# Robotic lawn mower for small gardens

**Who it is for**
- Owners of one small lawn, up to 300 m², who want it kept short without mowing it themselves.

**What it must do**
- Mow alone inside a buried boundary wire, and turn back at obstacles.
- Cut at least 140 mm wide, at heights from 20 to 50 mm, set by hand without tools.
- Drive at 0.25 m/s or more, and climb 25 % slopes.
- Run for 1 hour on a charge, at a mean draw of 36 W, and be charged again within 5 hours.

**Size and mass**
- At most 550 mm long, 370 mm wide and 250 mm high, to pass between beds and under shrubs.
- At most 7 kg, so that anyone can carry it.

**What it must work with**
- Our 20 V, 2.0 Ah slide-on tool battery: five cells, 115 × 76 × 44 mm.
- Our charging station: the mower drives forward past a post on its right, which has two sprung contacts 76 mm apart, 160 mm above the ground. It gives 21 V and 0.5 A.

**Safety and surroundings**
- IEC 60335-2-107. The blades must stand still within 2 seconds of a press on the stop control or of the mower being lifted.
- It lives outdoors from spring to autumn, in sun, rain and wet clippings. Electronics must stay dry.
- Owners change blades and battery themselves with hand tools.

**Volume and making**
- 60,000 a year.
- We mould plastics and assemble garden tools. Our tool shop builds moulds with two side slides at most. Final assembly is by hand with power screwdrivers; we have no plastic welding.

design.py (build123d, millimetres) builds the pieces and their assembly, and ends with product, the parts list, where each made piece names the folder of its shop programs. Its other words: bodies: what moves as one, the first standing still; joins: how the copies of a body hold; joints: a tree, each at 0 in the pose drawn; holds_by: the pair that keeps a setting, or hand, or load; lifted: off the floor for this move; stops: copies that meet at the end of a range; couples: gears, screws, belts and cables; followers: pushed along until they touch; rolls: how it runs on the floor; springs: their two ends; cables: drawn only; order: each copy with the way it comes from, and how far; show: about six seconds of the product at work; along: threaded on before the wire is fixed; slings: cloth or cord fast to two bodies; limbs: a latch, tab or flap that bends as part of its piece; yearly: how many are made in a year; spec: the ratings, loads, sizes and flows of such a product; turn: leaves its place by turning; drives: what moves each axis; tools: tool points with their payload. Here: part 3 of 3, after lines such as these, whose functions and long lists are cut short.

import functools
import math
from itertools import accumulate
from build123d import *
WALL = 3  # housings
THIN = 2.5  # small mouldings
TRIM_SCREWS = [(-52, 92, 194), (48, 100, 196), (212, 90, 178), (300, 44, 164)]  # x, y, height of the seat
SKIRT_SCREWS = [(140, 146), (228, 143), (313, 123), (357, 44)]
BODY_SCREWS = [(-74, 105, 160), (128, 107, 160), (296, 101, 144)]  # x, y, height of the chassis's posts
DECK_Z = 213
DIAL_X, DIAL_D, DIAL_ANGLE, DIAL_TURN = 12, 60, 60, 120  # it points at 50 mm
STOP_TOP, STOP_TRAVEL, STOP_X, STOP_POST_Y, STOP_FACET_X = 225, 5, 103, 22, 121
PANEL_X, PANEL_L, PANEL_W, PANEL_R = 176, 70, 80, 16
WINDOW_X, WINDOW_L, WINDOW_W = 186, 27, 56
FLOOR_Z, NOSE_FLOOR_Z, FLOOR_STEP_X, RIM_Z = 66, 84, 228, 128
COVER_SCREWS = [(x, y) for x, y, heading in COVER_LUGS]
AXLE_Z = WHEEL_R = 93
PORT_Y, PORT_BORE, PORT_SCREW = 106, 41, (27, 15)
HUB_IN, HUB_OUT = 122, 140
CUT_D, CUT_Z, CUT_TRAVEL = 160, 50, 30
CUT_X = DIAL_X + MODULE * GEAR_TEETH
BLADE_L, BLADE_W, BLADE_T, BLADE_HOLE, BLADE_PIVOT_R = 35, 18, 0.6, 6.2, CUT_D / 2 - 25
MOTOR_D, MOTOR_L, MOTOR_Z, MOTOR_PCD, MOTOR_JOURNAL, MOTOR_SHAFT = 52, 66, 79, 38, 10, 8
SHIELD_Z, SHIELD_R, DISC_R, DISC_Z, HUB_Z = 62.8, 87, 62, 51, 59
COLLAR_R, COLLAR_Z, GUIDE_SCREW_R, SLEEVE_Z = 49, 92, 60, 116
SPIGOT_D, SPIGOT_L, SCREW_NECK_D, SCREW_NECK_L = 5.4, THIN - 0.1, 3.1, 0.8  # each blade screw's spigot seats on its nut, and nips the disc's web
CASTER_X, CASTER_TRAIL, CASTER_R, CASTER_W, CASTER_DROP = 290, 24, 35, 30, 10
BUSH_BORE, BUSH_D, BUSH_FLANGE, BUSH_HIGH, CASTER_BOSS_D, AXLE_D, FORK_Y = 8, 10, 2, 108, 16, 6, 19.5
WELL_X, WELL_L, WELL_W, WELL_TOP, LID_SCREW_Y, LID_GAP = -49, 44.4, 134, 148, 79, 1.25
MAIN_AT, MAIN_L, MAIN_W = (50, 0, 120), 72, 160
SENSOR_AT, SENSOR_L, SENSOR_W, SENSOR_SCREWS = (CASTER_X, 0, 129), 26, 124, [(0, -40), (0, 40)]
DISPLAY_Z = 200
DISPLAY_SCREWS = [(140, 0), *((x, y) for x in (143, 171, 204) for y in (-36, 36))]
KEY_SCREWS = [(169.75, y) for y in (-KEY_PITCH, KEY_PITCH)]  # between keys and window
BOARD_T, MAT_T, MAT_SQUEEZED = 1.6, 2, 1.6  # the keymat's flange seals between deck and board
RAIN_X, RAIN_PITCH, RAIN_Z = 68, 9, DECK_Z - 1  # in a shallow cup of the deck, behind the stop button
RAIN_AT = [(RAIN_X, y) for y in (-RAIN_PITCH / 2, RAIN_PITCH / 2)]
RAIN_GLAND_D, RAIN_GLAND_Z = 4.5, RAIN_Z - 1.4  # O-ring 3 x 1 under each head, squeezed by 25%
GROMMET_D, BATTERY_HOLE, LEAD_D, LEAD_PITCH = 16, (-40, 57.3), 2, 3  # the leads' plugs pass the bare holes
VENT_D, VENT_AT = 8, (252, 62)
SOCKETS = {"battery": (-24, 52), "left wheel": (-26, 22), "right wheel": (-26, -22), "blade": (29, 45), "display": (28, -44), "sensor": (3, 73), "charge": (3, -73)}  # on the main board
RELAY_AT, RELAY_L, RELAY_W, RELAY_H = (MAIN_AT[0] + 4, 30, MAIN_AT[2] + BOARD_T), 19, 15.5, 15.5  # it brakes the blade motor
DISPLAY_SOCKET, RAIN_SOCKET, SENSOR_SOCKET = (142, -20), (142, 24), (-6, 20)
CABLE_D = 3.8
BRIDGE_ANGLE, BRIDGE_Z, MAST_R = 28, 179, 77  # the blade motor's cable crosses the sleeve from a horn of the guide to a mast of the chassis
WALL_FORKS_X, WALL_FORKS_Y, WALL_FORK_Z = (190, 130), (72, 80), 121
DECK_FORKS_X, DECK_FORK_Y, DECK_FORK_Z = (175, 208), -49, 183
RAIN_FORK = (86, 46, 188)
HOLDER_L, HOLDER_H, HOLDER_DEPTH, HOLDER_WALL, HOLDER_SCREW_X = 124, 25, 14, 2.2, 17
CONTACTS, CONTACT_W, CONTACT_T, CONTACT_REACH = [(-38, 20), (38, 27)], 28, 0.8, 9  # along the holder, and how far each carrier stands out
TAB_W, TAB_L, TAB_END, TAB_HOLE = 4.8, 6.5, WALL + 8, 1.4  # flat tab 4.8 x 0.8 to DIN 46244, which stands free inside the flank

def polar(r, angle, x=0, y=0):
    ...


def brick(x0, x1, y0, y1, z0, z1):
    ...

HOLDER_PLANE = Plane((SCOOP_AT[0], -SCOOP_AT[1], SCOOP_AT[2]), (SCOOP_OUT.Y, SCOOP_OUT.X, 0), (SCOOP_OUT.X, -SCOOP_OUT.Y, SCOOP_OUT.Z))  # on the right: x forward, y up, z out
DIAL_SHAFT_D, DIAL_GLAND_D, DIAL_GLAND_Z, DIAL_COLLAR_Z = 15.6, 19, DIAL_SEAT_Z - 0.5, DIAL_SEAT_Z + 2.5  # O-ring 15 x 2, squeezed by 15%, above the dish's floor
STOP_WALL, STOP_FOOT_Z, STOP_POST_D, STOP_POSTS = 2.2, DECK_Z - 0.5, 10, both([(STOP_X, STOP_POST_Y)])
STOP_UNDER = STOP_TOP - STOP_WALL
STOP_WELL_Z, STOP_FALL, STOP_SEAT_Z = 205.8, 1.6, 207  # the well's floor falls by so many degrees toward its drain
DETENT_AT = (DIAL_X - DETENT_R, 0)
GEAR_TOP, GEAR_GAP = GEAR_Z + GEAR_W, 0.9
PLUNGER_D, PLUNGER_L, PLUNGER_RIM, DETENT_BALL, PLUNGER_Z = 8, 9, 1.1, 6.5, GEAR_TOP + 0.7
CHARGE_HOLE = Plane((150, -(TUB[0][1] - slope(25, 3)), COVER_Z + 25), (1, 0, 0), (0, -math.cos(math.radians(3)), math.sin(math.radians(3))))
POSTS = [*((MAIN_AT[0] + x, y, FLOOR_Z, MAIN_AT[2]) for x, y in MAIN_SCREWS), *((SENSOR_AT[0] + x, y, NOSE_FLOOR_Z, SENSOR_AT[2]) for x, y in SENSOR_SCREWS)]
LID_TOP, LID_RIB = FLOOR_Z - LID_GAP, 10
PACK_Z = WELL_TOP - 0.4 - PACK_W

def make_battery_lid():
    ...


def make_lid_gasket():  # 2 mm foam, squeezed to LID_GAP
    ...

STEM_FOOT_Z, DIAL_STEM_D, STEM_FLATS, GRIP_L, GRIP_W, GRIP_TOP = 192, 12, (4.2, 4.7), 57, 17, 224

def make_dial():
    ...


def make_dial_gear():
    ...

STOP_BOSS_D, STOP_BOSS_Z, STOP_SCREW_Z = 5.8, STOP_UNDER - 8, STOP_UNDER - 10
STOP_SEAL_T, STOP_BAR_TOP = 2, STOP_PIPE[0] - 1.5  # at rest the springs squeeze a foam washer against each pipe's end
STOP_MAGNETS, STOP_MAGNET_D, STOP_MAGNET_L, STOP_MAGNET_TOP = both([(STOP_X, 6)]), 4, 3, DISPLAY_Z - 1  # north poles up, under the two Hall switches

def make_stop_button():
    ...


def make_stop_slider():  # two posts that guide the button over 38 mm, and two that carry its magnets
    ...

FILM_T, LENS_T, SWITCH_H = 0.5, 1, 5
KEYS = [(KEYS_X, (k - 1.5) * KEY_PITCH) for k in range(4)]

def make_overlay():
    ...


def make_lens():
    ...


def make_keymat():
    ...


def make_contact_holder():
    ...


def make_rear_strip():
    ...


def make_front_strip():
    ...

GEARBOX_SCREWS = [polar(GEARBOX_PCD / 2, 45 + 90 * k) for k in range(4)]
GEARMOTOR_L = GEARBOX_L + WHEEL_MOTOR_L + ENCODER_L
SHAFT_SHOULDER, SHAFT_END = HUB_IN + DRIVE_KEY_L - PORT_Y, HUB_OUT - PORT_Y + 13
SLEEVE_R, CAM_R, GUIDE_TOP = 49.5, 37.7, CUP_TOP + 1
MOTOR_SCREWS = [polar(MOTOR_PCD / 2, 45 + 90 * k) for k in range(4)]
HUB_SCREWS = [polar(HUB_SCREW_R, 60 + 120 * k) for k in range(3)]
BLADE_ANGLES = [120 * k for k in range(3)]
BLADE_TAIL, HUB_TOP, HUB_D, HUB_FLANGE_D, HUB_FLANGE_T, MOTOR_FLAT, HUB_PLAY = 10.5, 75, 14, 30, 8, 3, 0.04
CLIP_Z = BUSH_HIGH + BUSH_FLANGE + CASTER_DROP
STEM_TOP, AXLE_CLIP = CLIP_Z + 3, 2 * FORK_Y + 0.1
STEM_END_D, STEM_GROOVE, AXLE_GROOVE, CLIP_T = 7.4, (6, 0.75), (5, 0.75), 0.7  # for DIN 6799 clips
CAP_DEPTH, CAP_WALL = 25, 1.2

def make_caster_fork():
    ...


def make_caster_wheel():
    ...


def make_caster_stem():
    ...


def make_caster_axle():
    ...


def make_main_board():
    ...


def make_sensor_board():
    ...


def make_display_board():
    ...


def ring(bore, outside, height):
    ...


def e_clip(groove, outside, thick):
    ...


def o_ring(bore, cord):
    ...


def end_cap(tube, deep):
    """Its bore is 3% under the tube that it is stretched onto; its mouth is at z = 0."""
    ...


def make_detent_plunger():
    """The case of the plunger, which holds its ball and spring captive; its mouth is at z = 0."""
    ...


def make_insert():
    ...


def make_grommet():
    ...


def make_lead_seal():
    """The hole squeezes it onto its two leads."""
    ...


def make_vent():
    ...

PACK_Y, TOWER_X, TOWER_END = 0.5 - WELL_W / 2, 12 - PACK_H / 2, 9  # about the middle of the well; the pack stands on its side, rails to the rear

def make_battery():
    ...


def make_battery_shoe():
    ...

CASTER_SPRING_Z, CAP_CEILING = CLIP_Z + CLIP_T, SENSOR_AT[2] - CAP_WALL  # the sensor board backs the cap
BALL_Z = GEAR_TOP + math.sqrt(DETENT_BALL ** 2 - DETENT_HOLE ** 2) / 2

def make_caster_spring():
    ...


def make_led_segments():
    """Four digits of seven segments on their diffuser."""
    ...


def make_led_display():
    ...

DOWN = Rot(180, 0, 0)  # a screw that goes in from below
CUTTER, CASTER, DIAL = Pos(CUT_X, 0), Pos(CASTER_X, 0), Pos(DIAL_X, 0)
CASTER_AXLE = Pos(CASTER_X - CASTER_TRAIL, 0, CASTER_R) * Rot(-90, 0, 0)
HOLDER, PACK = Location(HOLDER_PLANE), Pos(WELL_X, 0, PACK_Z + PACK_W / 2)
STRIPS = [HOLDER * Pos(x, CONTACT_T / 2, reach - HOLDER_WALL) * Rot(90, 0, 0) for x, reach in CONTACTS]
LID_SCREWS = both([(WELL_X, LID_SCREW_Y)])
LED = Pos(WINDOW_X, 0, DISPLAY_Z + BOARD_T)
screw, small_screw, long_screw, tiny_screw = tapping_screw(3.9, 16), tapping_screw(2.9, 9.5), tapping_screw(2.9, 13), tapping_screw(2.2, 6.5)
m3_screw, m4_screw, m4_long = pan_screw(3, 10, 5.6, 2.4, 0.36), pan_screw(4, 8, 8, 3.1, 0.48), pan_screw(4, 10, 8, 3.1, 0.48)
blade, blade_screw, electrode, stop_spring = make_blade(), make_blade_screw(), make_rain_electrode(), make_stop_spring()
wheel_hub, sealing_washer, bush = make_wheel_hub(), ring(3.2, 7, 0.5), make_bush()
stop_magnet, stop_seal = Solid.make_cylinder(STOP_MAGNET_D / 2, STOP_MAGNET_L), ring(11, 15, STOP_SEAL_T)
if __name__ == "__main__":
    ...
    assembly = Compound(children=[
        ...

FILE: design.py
        DIAL * Rot(0, 0, DIAL_ANGLE) * make_dial(),  # Dial-1
        DIAL * make_dial_gear(),  # Dial gear-1
        DIAL * Pos(0, 0, STEM_FOOT_Z - WALL - 0.8) * ring(4.3, 9, 0.8),  # Dial washer-1
        DIAL * Pos(0, 0, STEM_FOOT_Z - WALL - 0.8) * DOWN * screw,  # Dial screw-1
        DIAL * Pos(0, 0, DIAL_GLAND_Z + 1) * o_ring(15, 2),  # Dial O-ring-1
        Pos(*DETENT_AT, BALL_Z) * Solid.make_sphere(DETENT_BALL / 2),  # Detent ball-1
        Pos(*DETENT_AT, PLUNGER_Z) * make_detent_plunger(),  # Detent plunger-1
        Pos() * make_stop_button(),  # Stop button-1
        Pos() * make_stop_slider(),  # Stop slider-1
        *[Pos(x, y, STOP_MAGNET_TOP - STOP_MAGNET_L) * stop_magnet for x, y in STOP_MAGNETS],  # Stop magnet
        *[Pos(x, y, STOP_SEAT_Z) * stop_spring for x, y in STOP_POSTS],  # Stop spring
        *[Pos(x, y, STOP_BAR_TOP) * stop_seal for x, y in STOP_POSTS],  # Stop seal
        *[Pos(x, y, STOP_SCREW_Z) * DOWN * small_screw for x, y in STOP_POSTS],  # Stop screw
        Pos(PANEL_X, 0, DECK_Z - FILM_T) * make_overlay(),  # Overlay-1
        Pos(WINDOW_X, 0, DECK_Z - FILM_T - LENS_T) * make_lens(),  # Lens-1
        Pos() * make_keymat(),  # Keymat-1
        Pos(0, 0, DISPLAY_Z) * make_display_board(),  # Display board-1
        LED * make_led_display(),  # LED display-1
        LED * make_led_segments(),  # LED segments-1
        *[Pos(x, y, DISPLAY_Z) * DOWN * small_screw for x, y in DISPLAY_SCREWS],  # Display screw
        *[Pos(x, y, DISPLAY_Z) * DOWN * tiny_screw for x, y in KEY_SCREWS],  # Key screw
        Pos(*MAIN_AT) * make_main_board(),  # Main board-1
        Pos(*RELAY_AT) * brick(-RELAY_L / 2, RELAY_L / 2, -RELAY_W / 2, RELAY_W / 2, 0, RELAY_H),  # Brake relay-1
        Pos(*SENSOR_AT) * make_sensor_board(),  # Sensor board-1
        *[Pos(x, y, top + BOARD_T) * small_screw for x, y, floor, top in POSTS],  # Board screw
        *[Pos(x, y, RAIN_Z) * electrode for x, y in RAIN_AT],  # Rain electrode
        *[Pos(x, y, RAIN_GLAND_Z + 0.5) * o_ring(3, 1) for x, y in RAIN_AT],  # Rain O-ring
        HOLDER * make_contact_holder(),  # Contact holder-1
        STRIPS[0] * make_rear_strip(),  # Rear strip-1
        STRIPS[1] * make_front_strip(),  # Front strip-1
        *[HOLDER * Pos(x, 0, -WALL) * DOWN * small_screw for x in (-HOLDER_SCREW_X, HOLDER_SCREW_X)],  # Holder screw
        Location(CHARGE_HOLE) * Pos(0, 0, -WALL) * make_lead_seal(),  # Lead seal-1
        Pos(*BATTERY_HOLE, WELL_TOP) * make_grommet(),  # Grommet-1
        Pos(*VENT_AT, NOSE_FLOOR_Z) * make_vent(),  # Vent-1
        CASTER * Pos(0, 0, NOSE_FLOOR_Z) * bush,  # Caster bush-1
        CASTER * Pos(0, 0, BUSH_HIGH) * DOWN * bush,  # Caster bush-2
        CASTER * make_caster_fork(),  # Caster fork-1
        CASTER * make_caster_stem(),  # Caster stem-1
        CASTER * Pos(0, 0, CLIP_Z) * e_clip(6, 12, CLIP_T),  # Stem clip-1
        CASTER * Pos(0, 0, STEM_TOP) * Solid.make_cylinder(3, 3),  # Lift magnet-1
        CASTER * Pos(0, 0, CASTER_SPRING_Z) * make_caster_spring(),  # Caster spring-1
        CASTER * Pos(0, 0, CAP_CEILING - CAP_DEPTH) * end_cap(CASTER_BOSS_D, CAP_DEPTH),  # Caster cap-1
        CASTER_AXLE * make_caster_wheel(),  # Caster wheel-1
        CASTER_AXLE * Pos(0, 0, -FORK_Y) * make_caster_axle(),  # Caster axle-1
        CASTER_AXLE * Pos(0, 0, AXLE_CLIP - FORK_Y) * e_clip(5, 11, CLIP_T),  # Axle clip-1
        PACK * make_battery(),  # Battery-1
        PACK * make_battery_shoe(),  # Battery shoe-1
        Pos() * make_battery_lid(),  # Battery lid-1
        Pos(WELL_X, 0, LID_TOP) * make_lid_gasket(),  # Lid gasket-1
        *[Pos(x, y, FLOOR_Z) * DOWN * make_insert() for x, y in LID_SCREWS],  # Lid insert
        *[Pos(x, y, LID_TOP - WALL) * DOWN * m4_long for x, y in LID_SCREWS],  # Lid screw
    ])


def made(name, material, finish, **more):
    return {name: {"folder": name.lower().replace(" ", "_"), "material": material, "finish": finish, **more}}


def bought(what, *names, **more):
    return {name: {"bought": what, **more} for name in names}


def copies(name, last, first=1):
    return [f"{name}-{k}" for k in range(first, last + 1)]


def put(names, way=None, travel=30, **more):
    return {"put": names if isinstance(names, list) else [names], **({"from": list(way), "travel": travel} if way else {}), **more}


def tapped(d, pitch, places, z0, z1):
    return [{"male": False, "d": d, "pitch": pitch, "from": [x, y, z0], "to": [x, y, z1]} for x, y in places]


def socket(name, x=0.0, y=0.0):
    """A cable's end in its socket on the main board."""
    high = 11 if name in ("battery", "blade", "charge") else 6
    return ["frame", [MAIN_AT[0] + SOCKETS[name][0] + x, SOCKETS[name][1] + y, MAIN_AT[2] + BOARD_T + high], UNDER]


def sag(x0, x1, y, z):
    """A slack loop that hangs down at x0 and rises at x1, with its lowest point at z."""
    r = abs(x1 - x0) / 2
    return [["frame", [x0, y, z + r], UNDER], ["frame", [(x0 + x1) / 2, y, z], [x1 - x0, 0, 0]], ["frame", [x1, y, z + r], UP]]


def battery_lead(d, colour, back, side):
    """Plus, thermistor and minus run side by side from the pack's shoe, in a loop that lets the pack out of its well."""
    x, y, aside, end = BATTERY_HOLE[0] - back, BATTERY_HOLE[1] + 1.15 * side, 2.4 * side, WELL_W / 2 - 16
    shoe_x, loop_y = WELL_X + TOWER_X - 2, end + 11.5 + aside
    return {"d": d, "finish": colour + " plastic", "through": [
        ["frame", [shoe_x, end, 132 + aside], [0, 1, 0]], ["frame", [shoe_x, loop_y, 120.5], UNDER], *sag(shoe_x, x, loop_y, PACK_Z + 4), ["frame", [x, y, WELL_TOP - 4], UP], ["frame", [x, y, WELL_TOP + 5], UP],
        ["frame", [-29 - aside / 2, 69 + aside, 165 + back], [0.7, 0.7, 0]], ["frame", [-8, 75 + aside, 157], [1, 0, -0.55]], ["frame", [15, 62 + aside * 1.3, 148], [0.75, -0.6, -0.3]], socket("battery", y=4 * side)]}


def wheel_lead(side, way):
    """Up from the gearmotor's socket, and in a half circle over to the main board."""
    start, end = Vector(0, way * (PORT_Y - GEARMOTOR_L + 5.5), AXLE_Z + 4), socket(f"{side} wheel")
    span = Vector(*end[1][:2]) - Vector(start.X, start.Y)
    centre, up = Vector(start.X, start.Y, 133) + span / 2, Vector(0, 0, span.length / 2)
    bow = [["frame", list(centre - span / 2 * c + up * s), list((span / 2 * s + up * c).normalized())] for c, s in (polar(1, a) for a in range(0, 181, 45))]
    return {"d": 3.6, "finish": "grey plastic", "through": [["frame", list(start), UP], *bow, end]}

def charge_lead(k):
    """From its receptacle on the strip's tab, with one loop that lets the shell lift off, and one that lets the cover open."""
    x, side = CONTACTS[k][0], 2 * k - 1
    tab, inward = HOLDER_PLANE.from_local_coords((x, 0, -TAB_END)), list(-HOLDER_PLANE.z_dir)
    hole, z, y = CHARGE_HOLE.from_local_coords((LEAD_PITCH / 2 * side, 0, -1.5)), CHARGE_HOLE.origin.Z + 1.5 * side, SOCKETS["charge"][1] - 6 + 1.2 * side
    outside = [["frame", [tab.X + 9, -110 - 8 * (1 - k), z], [1, 0.05, 0]], ["frame", [256, -111, z - 3], [1, 0.05, 0]], ["frame", [263, -103.5, z - 3], [0, 1, 0]], ["frame", [256, -96, z - 3], [-1, 0, 0]],
               ["frame", [hole.X + 9, -103, z], [-1, 0, 0]]]
    return {"d": LEAD_D, "finish": ("red", "black")[k] + " plastic", "through": [
        ["frame", list(tab), inward], *outside, *(["frame", list(hole + CHARGE_HOLE.z_dir * way), list(-CHARGE_HOLE.z_dir)] for way in (3.5, -3)),
        ["frame", [138, y + 1, 152], [-1, 0, -0.3]], ["frame", [122, y, 134], UNDER], *sag(122, 96, y, 90), ["frame", [96, y, 134], UP], ["frame", [82, y + 2, 148], [-1, 0.2, 0]], ["frame", [68, y + 5, 148], [-1, 0.1, 0]],
        socket("charge", x=2 * side)]}


def rain_lead(k):
    """From its electrode, through a fork of the cover, to the display board."""
    (x, y), (fork_x, fork_y, z), side = RAIN_AT[k], RAIN_FORK, 2 * k - 1
    z += 0.7 * side - 0.7
    return {"d": 1.4, "finish": "blue plastic", "through": [
        ["frame", [x, y, RAIN_Z - 13], UNDER], ["frame", [x, y + 11, z], [0, 1, 0]], ["frame", [x + 2, fork_y - 14, z], [0.2, 1, 0]], ["frame", [fork_x - 3, fork_y, z], [1, 0, 0]], ["frame", [fork_x + 3, fork_y, z], [1, 0, 0]],
        ["frame", [RAIN_SOCKET[0] - 10, RAIN_SOCKET[1] + 6 + side, z - 3], [0.8, -0.6, 0]], ["frame", [RAIN_SOCKET[0], RAIN_SOCKET[1] + side, DISPLAY_Z - 7], UP]]}


def along_wall(y):
    """Rearward through the two forks on a wall of the tub."""
    return [["frame", [x + way, y, WALL_FORK_Z], [-1, 0, 0]] for x in WALL_FORKS_X for way in (3, -3)]


def blade_cable():
    """A loop over the motor takes up the height travel; horn and mast carry it across the sleeve's gear."""
    out = [*polar(1, BRIDGE_ANGLE), 0]
    over = [["frame", [*polar(r, BRIDGE_ANGLE, CUT_X), BRIDGE_Z], out] for r in (CAM_R - 6, MAST_R + 3)]
    return {"d": CABLE_D, "finish": "black rubber", "through": [
        ["cutter", [CUT_X - 16.5, 0, MOTOR_Z + MOTOR_L + 6], UP], ["frame", [CUT_X - 2, -6, 189], [1, 0, 0]], *over, ["frame", [*polar(MAST_R + 18, BRIDGE_ANGLE, CUT_X), BRIDGE_Z - 15], UNDER],
        ["frame", [222, 56, 134], [-0.3, 0.6, -0.75]], *along_wall(WALL_FORKS_Y[0]), ["frame", [108, 64, 134], [-0.6, -0.45, 0.65]], ["frame", [92, 51, 147], [-0.85, -0.5, 0]], socket("blade")]}


def display_cable():
    """Forward through two forks of the cover, and down into the nose, where the loop that lets the cover open lies clear of gears and seal."""
    forks = [["frame", [x + way, DECK_FORK_Y, DECK_FORK_Z], [1, 0, 0]] for x in DECK_FORKS_X for way in (-3, 3)]
    return {"d": CABLE_D, "finish": "white plastic", "through": [
        ["frame", [*DISPLAY_SOCKET, DISPLAY_Z - 7], UNDER], ["frame", [148, -33, 179], [0.5, -0.85, 0]], *forks, ["frame", [232, -42, 164], [0.3, 0.2, -0.9]], ["frame", [256, -30, 126], UNDER],
        ["frame", [256, -48, 100], [0, -1, 0]], ["frame", [238, -70, 108], [-0.85, -0.2, 0.45]], *along_wall(-WALL_FORKS_Y[0]), ["frame", [108, -64, 131], [-0.65, 0.45, 0.6]], ["frame", [91, -50, 142], [-0.85, 0.5, 0]], socket("display")]}


def nose_cable():
    return {"d": CABLE_D, "finish": "white plastic", "through": [
        ["frame", [CASTER_X + SENSOR_SOCKET[0] - 6, SENSOR_SOCKET[1], SENSOR_AT[2] + 4], [-1, 0, 0]], ["frame", [240, 58, 125], [-0.6, 0.8, -0.1]], *along_wall(WALL_FORKS_Y[1]),
        ["frame", [100, 79, 133], [-0.8, 0, 0.6]], ["frame", [69, 75, 144], [-1, -0.1, 0]], socket("sensor")]}


UP, UNDER = (0, 0, 1), (0, 0, -1)
SIDES = [("right", 1, -1), ("left", 2, 1)]
GEARMOTOR = "geared DC motor 37 mm, 18 V 12 W, 150:1, 30 rpm, with Hall encoder"  # planetary; its shaft is made to order
BLADE_MOTOR = "DC motor 52 mm, 18 V 40 W, 3000 rpm, sealed ball bearings, 8 mm shaft end"
LED_MODULE = "LED display, four digits of seven segments, 0.56 inch, red, common cathode"
PLUNGER = "press-fit spring plunger 8 x 9 with a 6.5 mm ball, stainless, 7 to 14 N over 1.9 mm"
BLACK, GLOSS, YELLOW = "black plastic", "#1c1c1e plastic", "#fbb814 plastic"

product = {
    "name": "Robotic lawn mower",
    "yearly": 60000,
    "pieces": {
        **made("Body", "ASA", GLOSS), **made("Top trim", "ASA", "#2a2a2d plastic"), **made("Skirt", "ASA", GLOSS), **made("Cover", "ASA", "#232325 plastic"),
        **made("Chassis", "PP-GF30", BLACK), **made("Battery lid", "PP-GF30", BLACK), **made("Lid gasket", "foam", "black foam"),
        **made("Wheel", "PP-GF30", BLACK), **made("Wheel face", "PP", YELLOW), **made("Wheel hub", "sintered steel", "zinc steel"), **made("Motor flange", "PA6-GF30", BLACK),
        **made("Dial", "ASA", YELLOW), **made("Dial gear", "acetal (POM)", "white plastic"),
        **made("Sleeve", "PA6", "grey plastic"), **made("Guide", "PP-GF30", BLACK), **made("Motor cup", "PBT-GF30", BLACK),
        **made("Bellows", "rubber EPDM", "black rubber"), **made("Shield", "PP-GF30", BLACK), **made("Disc", "PA6-GF30", BLACK),
        **made("Disc hub", "aluminium 6061-T6", "aluminium", threads=tapped(4, 0.7, HUB_SCREWS, HUB_Z, HUB_Z + HUB_FLANGE_T)),
        **made("Blade", "stainless steel 420", "stainless steel"),
        **made("Blade screw", "stainless steel 304", "stainless steel", threads=[{"male": True, "d": 4, "pitch": 0.7, "from": [0, 0, SPIGOT_L + SCREW_NECK_L], "to": [0, 0, 8.3]}]),
        **made("Stop button", "ASA", "#e8343c plastic"), **made("Stop slider", "acetal (POM)", "white plastic"), **made("Stop spring", "stainless steel 304", "stainless steel"),
        **made("Overlay", "PET", "#58585a plastic"), **made("Lens", "PC", "clear"), **made("Keymat", "silicone", "black rubber"),
        **made("Contact holder", "ASA", GLOSS), **made("Rear strip", "phosphor bronze", "nickel"), **made("Front strip", "phosphor bronze", "nickel"),
        **made("Rain electrode", "stainless steel 304", "stainless steel"),
        **made("Caster fork", "PA6-GF30", BLACK), **made("Caster wheel", "PP", BLACK), **made("Caster spring", "stainless steel 304", "stainless steel"),
        **made("Caster stem", "stainless steel 304", "stainless steel"), **made("Caster axle", "stainless steel 304", "stainless steel"),
        **made("Main board", "FR4", "green"), **made("Display board", "FR4", "black"), **made("Sensor board", "FR4", "green"),
        **bought(GEARMOTOR, "Gearmotor", finish="zinc steel", material="steel", grams=470, threads=tapped(3, 0.5, GEARBOX_SCREWS, 0, -8)),
        **bought(GEARMOTOR, "Gearmotor shaft", finish="steel", material="steel", grams=32, threads=[{"male": True, "d": 8, "pitch": 1.25, "from": [0, 0, SHAFT_SHOULDER], "to": [0, 0, SHAFT_END]}]),
        **bought(BLADE_MOTOR, "Blade motor", finish="zinc steel", material="steel", grams=560, threads=tapped(4, 0.7, MOTOR_SCREWS, MOTOR_Z, MOTOR_Z + 7)),
        **bought(BLADE_MOTOR, "Blade motor shaft", finish="steel", material="steel", grams=11, threads=tapped(4, 0.7, [(0, 0)], HUB_Z - THIN + 0.5, HUB_Z - THIN + 12.5)),
        **bought("slide-on lithium-ion battery pack 20 V 2.0 Ah, five cells, with protection board and thermistor", "Battery", finish="dark grey plastic", material="ABS", grams=390),
        **bought("terminal shoe for slide-on battery packs, four blades, 20 A", "Battery shoe", finish=BLACK, material="PA6-GF30", grams=35),
        **bought(LED_MODULE, "LED display", finish=BLACK, material="ABS", grams=9), **bought(LED_MODULE, "LED segments", finish="#ff1c24 plastic", material="acrylic", grams=1),
        **bought("sealed relay for circuit boards, one changeover contact 10 A, 5 V coil 0.4 W", "Brake relay", finish=BLACK, material="ABS", grams=10),
        **bought("closed-cell EPDM sponge cord 3.5 mm, joined to a ring", "Housing seal", finish="black foam", material="foam"),
        **bought("radial shaft seal 10 x 18 x 4", "Shaft seal", finish="black rubber", material="rubber NBR"),
        **bought("slit cable grommet for a 16 mm hole, 5 mm bore", "Grommet", finish="black rubber", material="rubber EPDM"),
        **bought("slit sealing grommet for a 16 mm hole and two leads of 2 mm", "Lead seal", finish="black rubber", material="rubber EPDM"),
        **bought("closed-cell EPDM sponge washer 11 x 15 x 2", "Stop seal", finish="black foam", material="foam"),
        **bought(PLUNGER, "Detent plunger", "Detent ball", finish="stainless steel", material="stainless steel 304"),
        **bought("round end cap for 16 mm tube, 25 deep", "Caster cap", finish="black rubber", material="rubber EPDM"),
        **bought("push-in membrane vent for an 8 mm hole", "Vent", finish="grey rubber", material="TPE"),
        **bought("flanged plain bush 8 x 10 x 10", "Caster bush", finish="white plastic", material="acetal (POM)"),
        **bought("BEARING 6800", "Bearing outer ring", "Bearing inner ring"), **bought("ORING 42x2", "Flange O-ring"), **bought("ORING 46x2", "Motor O-ring"), **bought("ORING 15x2", "Dial O-ring"),
        **bought("ORING 3x1", "Rain O-ring"),
        **bought("NYLON M3", "Gearbox washer"), **bought("NYLON M4", "Dial washer"),  # they seal under the heads
        **bought("TAPPING 3.9x16", "Cover screw", "Trim screw", "Body screw", "Skirt screw", "Flange screw", "Guide screw", "Dial screw", finish="stainless steel"),
        **bought("TAPPING 2.9x9.5", "Stop screw", "Display screw", "Board screw", "Holder screw", finish="stainless steel"), **bought("TAPPING 2.9x13", "Shield screw", finish="stainless steel"),
        **bought("TAPPING 2.2x6.5", "Key screw", finish="stainless steel"),
        **bought("ISO7045 M3x10 with locking patch", "Gearbox screw", finish="stainless steel"), **bought("ISO7045 M4x8 with locking patch", "Motor screw", finish="stainless steel"),
        **bought("ISO7045 M4x10 with locking patch", "Disc screw", "Hub screw", finish="stainless steel"), **bought("ISO7045 M4x10", "Lid screw", finish="stainless steel"),
        **bought("ISO7089 M8", "Wheel washer"),
        **bought("large washer 4.3 x 12 x 1 to ISO 7093", "Hub washer", finish="stainless steel", material="stainless steel 304"),
        **bought("ISO7040 M8", "Wheel nut"), **bought("ISO10511 M4", "Blade nut", finish="stainless steel"), **bought("INSERT M4x8", "Lid insert"),
        **bought("DIN6799 6", "Stem clip", finish="stainless steel"), **bought("DIN6799 5", "Axle clip", finish="stainless steel"), **bought("MAGNET 6x3", "Lift magnet"), **bought("MAGNET 4x3", "Stop magnet"),
    },
    "bodies": {
        "frame": ["Chassis-1"],
        **{f"{side} wheel": [f"{name}-{k}" for name in ("Wheel", "Wheel hub", "Wheel face", "Wheel nut", "Wheel washer", "Gearmotor shaft", "Bearing inner ring")] for side, k, way in SIDES},
        "cutter": ["Motor cup-1", "Motor O-ring-1", "Blade motor-1", "Shield-1", *copies("Motor screw", 4), *copies("Shield screw", 4)],
        "disc": ["Disc-1", "Disc hub-1", "Blade motor shaft-1", "Hub washer-1", "Hub screw-1", *copies("Disc screw", 3), *copies("Blade screw", 3), *copies("Blade nut", 3)],
        **{f"blade {k}": [f"Blade-{k}"] for k in (1, 2, 3)},
        "dial": ["Dial-1", "Dial gear-1", "Dial washer-1", "Dial screw-1"], "sleeve": ["Sleeve-1"], "detent": ["Detent ball-1"],
        "stop button": ["Stop button-1", "Stop slider-1", *copies("Stop magnet", 2), *copies("Stop seal", 2), *copies("Stop screw", 2)],
        "caster": ["Caster fork-1", "Caster stem-1", "Stem clip-1", "Lift magnet-1", "Caster axle-1", "Axle clip-1"], "caster wheel": ["Caster wheel-1"],
    },
    "joins": [
        *(join for k in (1, 2) for join in (
            [f"Bearing outer ring-{k}", f"Motor flange-{k}", "press"], [f"Bearing inner ring-{k}", f"Gearmotor shaft-{k}", "press"], [f"Shaft seal-{k}", f"Motor flange-{k}", "press"],
            [f"Wheel face-{k}", f"Wheel-{k}", "snap"], [f"Caster bush-{k}", "Chassis-1", "press"], [f"Rain electrode-{k}", "Cover-1", "press"], [f"Stop magnet-{k}", "Stop slider-1", "press"],
            [f"Lid insert-{k}", "Chassis-1", "press"])),  # the knurled inserts are melted in
        ["Detent plunger-1", "Cover-1", "press"], ["Caster cap-1", "Chassis-1", "press"],
        ["Caster stem-1", "Caster fork-1", "press"], ["Stem clip-1", "Caster stem-1", "snap"], ["Axle clip-1", "Caster axle-1", "snap"], ["Lift magnet-1", "Caster stem-1", "glue"],
        ["Lens-1", "Cover-1", "glue"], ["Overlay-1", "Cover-1", "glue"], ["LED display-1", "Display board-1", "solder"], ["Brake relay-1", "Main board-1", "solder"],
        ["Rear strip-1", "Contact holder-1", "press"], ["Front strip-1", "Contact holder-1", "press"],
        ["Lead seal-1", "Cover-1", "press"], ["Grommet-1", "Chassis-1", "snap"], ["Vent-1", "Chassis-1", "press"],
        ["Dial O-ring-1", "Cover-1", "press"],  # it lies squeezed in its seat, under the dial
    ],
    "joints": [
        *({"name": f"{side} wheel", "type": "hinge", "on": "frame", "moves": f"{side} wheel", "at": [0, way * HUB_IN, AXLE_Z], "axis": [0, 1, 0]} for side, k, way in SIDES),
        {"name": "dial", "type": "hinge", "on": "frame", "moves": "dial", "at": [DIAL_X, 0, GEAR_TOP], "axis": [0, 0, -1], "range": [0, DIAL_TURN], "holds_by": ["Detent ball-1", "Dial gear-1"]},
        {"name": "detent", "type": "slide", "on": "frame", "moves": "detent", "at": [*DETENT_AT, BALL_Z], "axis": [0, 0, 1], "range": [0, 1.2]},
        {"name": "sleeve", "type": "hinge", "on": "frame", "moves": "sleeve", "at": [CUT_X, 0, SLEEVE_Z], "axis": [0, 0, 1], "range": [0, DIAL_TURN]},
        {"name": "cut height", "type": "slide", "on": "frame", "moves": "cutter", "at": [CUT_X, 0, SLEEVE_Z], "axis": [0, 0, 1], "range": [-CUT_TRAVEL, 0]},
        {"name": "disc", "type": "hinge", "on": "cutter", "moves": "disc", "at": [CUT_X, 0, MOTOR_Z], "axis": [0, 0, 1]},
        # The blades swing freely; their spin holds them out, and the grass folds them back
        *({"name": f"blade {k}", "type": "hinge", "on": "disc", "moves": f"blade {k}", "at": [*polar(BLADE_PIVOT_R, a, CUT_X), CUT_Z], "axis": [0, 0, 1], "holds_by": "load"} for k, a in enumerate(BLADE_ANGLES, 1)),
        {"name": "stop", "type": "slide", "on": "frame", "moves": "stop button", "at": [STOP_X, 0, DECK_Z], "axis": [0, 0, -1], "range": [0, STOP_TRAVEL]},
        # The caster swivels without end; it bears the nose on its lower bush, and drops when the nose is lifted
        {"name": "caster", "type": "turn-slide", "on": "frame", "moves": "caster", "at": [CASTER_X, 0, NOSE_FLOOR_Z], "axis": [0, 0, 1], "range": {"slide": [-CASTER_DROP, 0], "turn": [-180, 180]}, "holds_by": "load", "lifted": True},
        {"name": "caster wheel", "type": "hinge", "on": "caster", "moves": "caster wheel", "at": [CASTER_X - CASTER_TRAIL, 0, CASTER_R], "axis": [0, 1, 0]},
    ],
    "stops": [
        {"joint": "dial", "at": 0, "between": ["Dial gear-1", "Cover-1"]}, {"joint": "dial", "at": DIAL_TURN, "between": ["Dial gear-1", "Cover-1"]},
        {"joint": "stop", "at": 0, "between": ["Stop seal-1", "Cover-1"]}, {"joint": "stop", "at": STOP_TRAVEL, "between": ["Stop button-1", "Cover-1"]},
        {"joint": "caster.slide", "at": 0, "between": ["Caster fork-1", "Caster bush-1"]}, {"joint": "caster.slide", "at": -CASTER_DROP, "between": ["Stem clip-1", "Caster bush-2"]},
    ],
    "couples": [{"follows": "sleeve", "drive": "dial", "ratio": 1, "between": ["Sleeve-1", "Dial gear-1"]}],
    "followers": [{"joint": "cut height", "between": ["Motor cup-1", "Sleeve-1"], "toward": -1}, {"joint": "detent", "between": ["Detent ball-1", "Dial gear-1"], "toward": -1}],
    "springs": [
        {"copy": "Caster spring-1", "from": ["frame", [CASTER_X, 0, CAP_CEILING]], "to": ["caster", [CASTER_X, 0, CASTER_SPRING_Z]]},
        *({"copy": f"Stop spring-{k}", "from": ["frame", [x, y, STOP_SEAT_Z]], "to": ["stop button", [x, y, STOP_UNDER]]} for k, (x, y) in enumerate(STOP_POSTS, 1)),
    ],
    "limbs": [{"name": f"key {k}", "of": "Keymat-1", "box": [[x - 6, y - 3.5, DISPLAY_Z + BOARD_T + SWITCH_H], [x + 6, y + 3.5, DECK_Z + 1]], "at": [x - 6, y, DECK_Z], "axis": [0, 1, 0], "range": [0, 6]}
              for k, (x, y) in enumerate(KEYS, 1)],
    "slings": [["Bellows-1", "frame", "cutter"]],  # a rubber bellows, clamped at both ends, which never comes taut
    "rolls": {"along": [1, 0, 0], "wheels": [["right wheel", "Wheel-1"], ["left wheel", "Wheel-2"], ["caster wheel", "Caster wheel-1"]]},
    "drives": [
        *({"joint": f"{side} wheel", "by": [f"Gearmotor-{k}", f"Gearmotor shaft-{k}"], "rated": 2, "peak": 4, "speed": 180} for side, k, way in SIDES),
        {"joint": "disc", "by": ["Blade motor-1", "Blade motor shaft-1"], "rated": 0.12, "peak": 0.18, "speed": 18000},
    ],
    "tools": [{"on": "Disc-1", "at": [CUT_X, 0, CUT_Z], "payload_kg": 0}],
    # Rails: VBAT, 15 to 20 V from the pack through a 10 A fuse, 2.0 A mean and 7.5 A peak; VMOT, VBAT behind the motor switch, which is shut only while both RUN lines and the controller's ENABLE are high;
    #   VIN, 0.25 A, from VBAT behind the main switch or from the station, each through a diode; +5V, 0.6 A, stepped down from VIN, for the other two boards, the encoders and the brake relay;
    #   +3V3, 0.1 A, for controller and accelerometer; charge, 21 V 0.5 A from the station.
    # Main switch: the power key (key 4) shuts it and the controller holds it; once it lets go, the pack gives only leakage. In the station the controller starts from the strips, however flat the pack.
    # Wheel motors: one DRV8871 each (1.6 A peak), with their Hall encoders, on the two six-core cables. Blade motor: one DRV8874 (4 A peak), on the two-core cable.
    # Brake relay: its coil, 80 mA from +5V, is held by the signal that shuts the motor switch, not by VMOT, which the coasting motor keeps up. At rest its contact parts the blade motor
    #   from the DRV8874 and shorts the motor's terminals.
    # Stop button: closed circuit. At rest each of its two magnets holds a Hall switch of the display board on (55 mT, of 36 needed), which feeds a RUN line; 3 mm of the stroke, a lost magnet,
    #   a broken core or a loose plug lets the line fall and cuts VMOT. ENABLE then stays low until START is pressed. RUN lines, keys, digits and rain share the eight-core display cable.
    # Lift sensor and two wire coils: sensor board, on the five-core nose cable. Rain electrodes: two leads to the display board, and on to an analogue input.
    # Charging strips: two leads to the charge switch. Tilt and bump: accelerometer on the main board. All cables come ready-made; slit grommets go round them once their plugs are through.
    "cables": [
        *(battery_lead(*lead) for lead in ((2.2, "red", 0, 1), (1.2, "yellow", 1.7, 0), (2.2, "black", 0, -1))),
        *(wheel_lead(side, way) for side, k, way in SIDES),
        blade_cable(), display_cable(), nose_cable(),
        *(lead(k) for lead in (charge_lead, rain_lead) for k in (0, 1)),
    ],
    "order": [
        put("Chassis-1"), put(copies("Lid insert", 2), UNDER), put("Caster bush-1", UNDER), put("Caster bush-2", UP), put("Grommet-1", UP), put("Vent-1", UNDER),
        *(step for side, k, way in SIDES for step in (
            {"group": f"{side} drive", "steps": [
                put(f"Motor flange-{k}"), put([f"Bearing outer ring-{k}", f"Bearing inner ring-{k}"], (0, -way, 0)), put([f"Gearmotor-{k}", f"Gearmotor shaft-{k}"], (0, -way, 0), 60),
                *(put(copies(name, 4 * k, 4 * k - 3), (0, way, 0)) for name in ("Gearbox washer", "Gearbox screw")), put(f"Shaft seal-{k}", (0, way, 0), 45), put(f"Flange O-ring-{k}", (0, -way, 0), 105)]},
            put(f"@{side} drive", (0, way, 0), 115), put(copies("Flange screw", 4 * k, 4 * k - 3), (0, way, 0)))),
        {"group": "caster", "steps": [put("Caster fork-1"), put("Caster stem-1", UNDER, 100), put("Caster wheel-1", UNDER, 50), put("Caster axle-1", (0, -1, 0), 50), put("Axle clip-1", (-1, 0, 0), 15)]},
        put("@caster", UNDER, 70), put("Stem clip-1", (-1, 0, 0), 15), put("Lift magnet-1", UP), put("Caster spring-1", UP), put("Caster cap-1", UP, 40),
        {"group": "main board", "steps": [put("Main board-1"), put("Brake relay-1", UP)]}, put("@main board", UP, 60), put("Sensor board-1", UP, 60), put(copies("Board screw", len(POSTS)), UP), put("Housing seal-1", UP, 50),
        put("Bellows-1", UP, 80), put("Guide-1", UP, 100), put(copies("Guide screw", 4), UP, 100), put("Sleeve-1", UP, 75),
        {"group": "cutter", "steps": [put("Motor cup-1"), put("Motor O-ring-1", UP, 90), put(["Blade motor-1", "Blade motor shaft-1"], UP, 110), put(copies("Motor screw", 4), UNDER)]},
        put("@cutter", UP, 130), put("Shield-1", UNDER), put(copies("Shield screw", 4), UNDER),
        {"group": "cover", "steps": [
            put("Cover-1"),
            *(step for k in (1, 2) for step in ({"group": f"electrode {k}", "steps": [put(f"Rain electrode-{k}"), put(f"Rain O-ring-{k}", UNDER)]}, put(f"@electrode {k}", UP))),
            put("Lead seal-1", CHARGE_HOLE.z_dir), put("Lens-1", UP), put("Overlay-1", UP),
            put(["Detent plunger-1", "Detent ball-1"], UNDER, 70), put("Dial gear-1", UNDER, 100), put("Dial O-ring-1", UP), put("Dial-1", UP, 40),
            {"group": "dial screw", "steps": [put("Dial screw-1"), put("Dial washer-1", UP)]}, put("@dial screw", UNDER, 95), put("Keymat-1", UNDER, 100),
            {"group": "display", "steps": [put("Display board-1"), put(["LED display-1", "LED segments-1"], UP)]}, put("@display", UNDER, 100),
            put(copies("Display screw", len(DISPLAY_SCREWS)) + copies("Key screw", 2), UNDER, 100), put(copies("Stop spring", 2), UP), put("Stop button-1", UP),
            {"group": "slider", "steps": [put("Stop slider-1"), put(copies("Stop magnet", 2), UP), put(copies("Stop seal", 2), UP, 50)]}, put("@slider", UNDER, 110), put(copies("Stop screw", 2), UNDER, 110)]},
        put("@cover", UP, 75), put(copies("Cover screw", len(COVER_SCREWS)), UP, 60),
        {"group": "shell", "steps": [
            put("Body-1"), put("Top trim-1", UP, 50), put(copies("Trim screw", 2 * len(TRIM_SCREWS)), UNDER, 125),
            {"group": "contacts", "steps": [put("Contact holder-1"), put(["Rear strip-1", "Front strip-1"], -HOLDER_PLANE.z_dir, 45)]}, put("@contacts", HOLDER_PLANE.z_dir), put(copies("Holder screw", 2), -HOLDER_PLANE.z_dir, 20)]},
        put("@shell", UP, 145), put(copies("Body screw", 2 * len(BODY_SCREWS)), UNDER, 110),
        *(put(f"{name}-{k}", (0, way, 0), 55) for side, k, way in SIDES for name in ("Wheel hub", "Wheel", "Wheel washer", "Wheel nut", "Wheel face")),
        put("Skirt-1", UNDER, 105), put(copies("Skirt screw", 2 * len(SKIRT_SCREWS)), UNDER, 80),
        {"group": "disc", "steps": [
            put("Disc-1"), put("Disc hub-1", UP), put(copies("Disc screw", 3), UNDER), put(copies("Blade nut", 3), UP), put(copies("Blade", 3), UNDER), put(copies("Blade screw", 3), UNDER)]},
        put("@disc", UNDER), put("Hub washer-1", UNDER), put("Hub screw-1", UNDER),
        {"group": "battery", "steps": [put("Battery-1"), put("Battery shoe-1", (0, 1, 0), 90)]}, put("@battery", UNDER, 90),
        {"group": "lid", "steps": [put("Battery lid-1"), put("Lid gasket-1", UP)]}, put("@lid", UNDER), put(copies("Lid screw", 2), UNDER),
    ],
    "show": [
        {"move": {"dial": DIAL_TURN * 2 / 3}, "seconds": 1},
        {"move": {"key 2": 6}, "light": True, "seconds": 0.3},
        {"move": {"key 2": 0}, "seconds": 0.2},
        {"move": {"roll": 350, "disc": -2160}, "seconds": 2, "steady": True},
        {"move": {"caster.turn": 180, "roll": 300, "disc": -2880}, "seconds": 0.7},
        {"move": {"roll": 150, "disc": -3960}, "seconds": 1.1, "steady": True},
        {"move": {"stop": STOP_TRAVEL, "disc": -4140}, "seconds": 0.4},
        {"move": {"stop": 0, "dial": 0}, "seconds": 0.8},
    ],
    "spec": {"size": [None, 330, None], "grams": 7000, "volts": 20, "watts": 36, "run_hours": 1,
             "work": [{"drive": "dial", "by": "hand", "out": "cut height", "travel": CUT_TRAVEL, "newtons": 9}]},
}
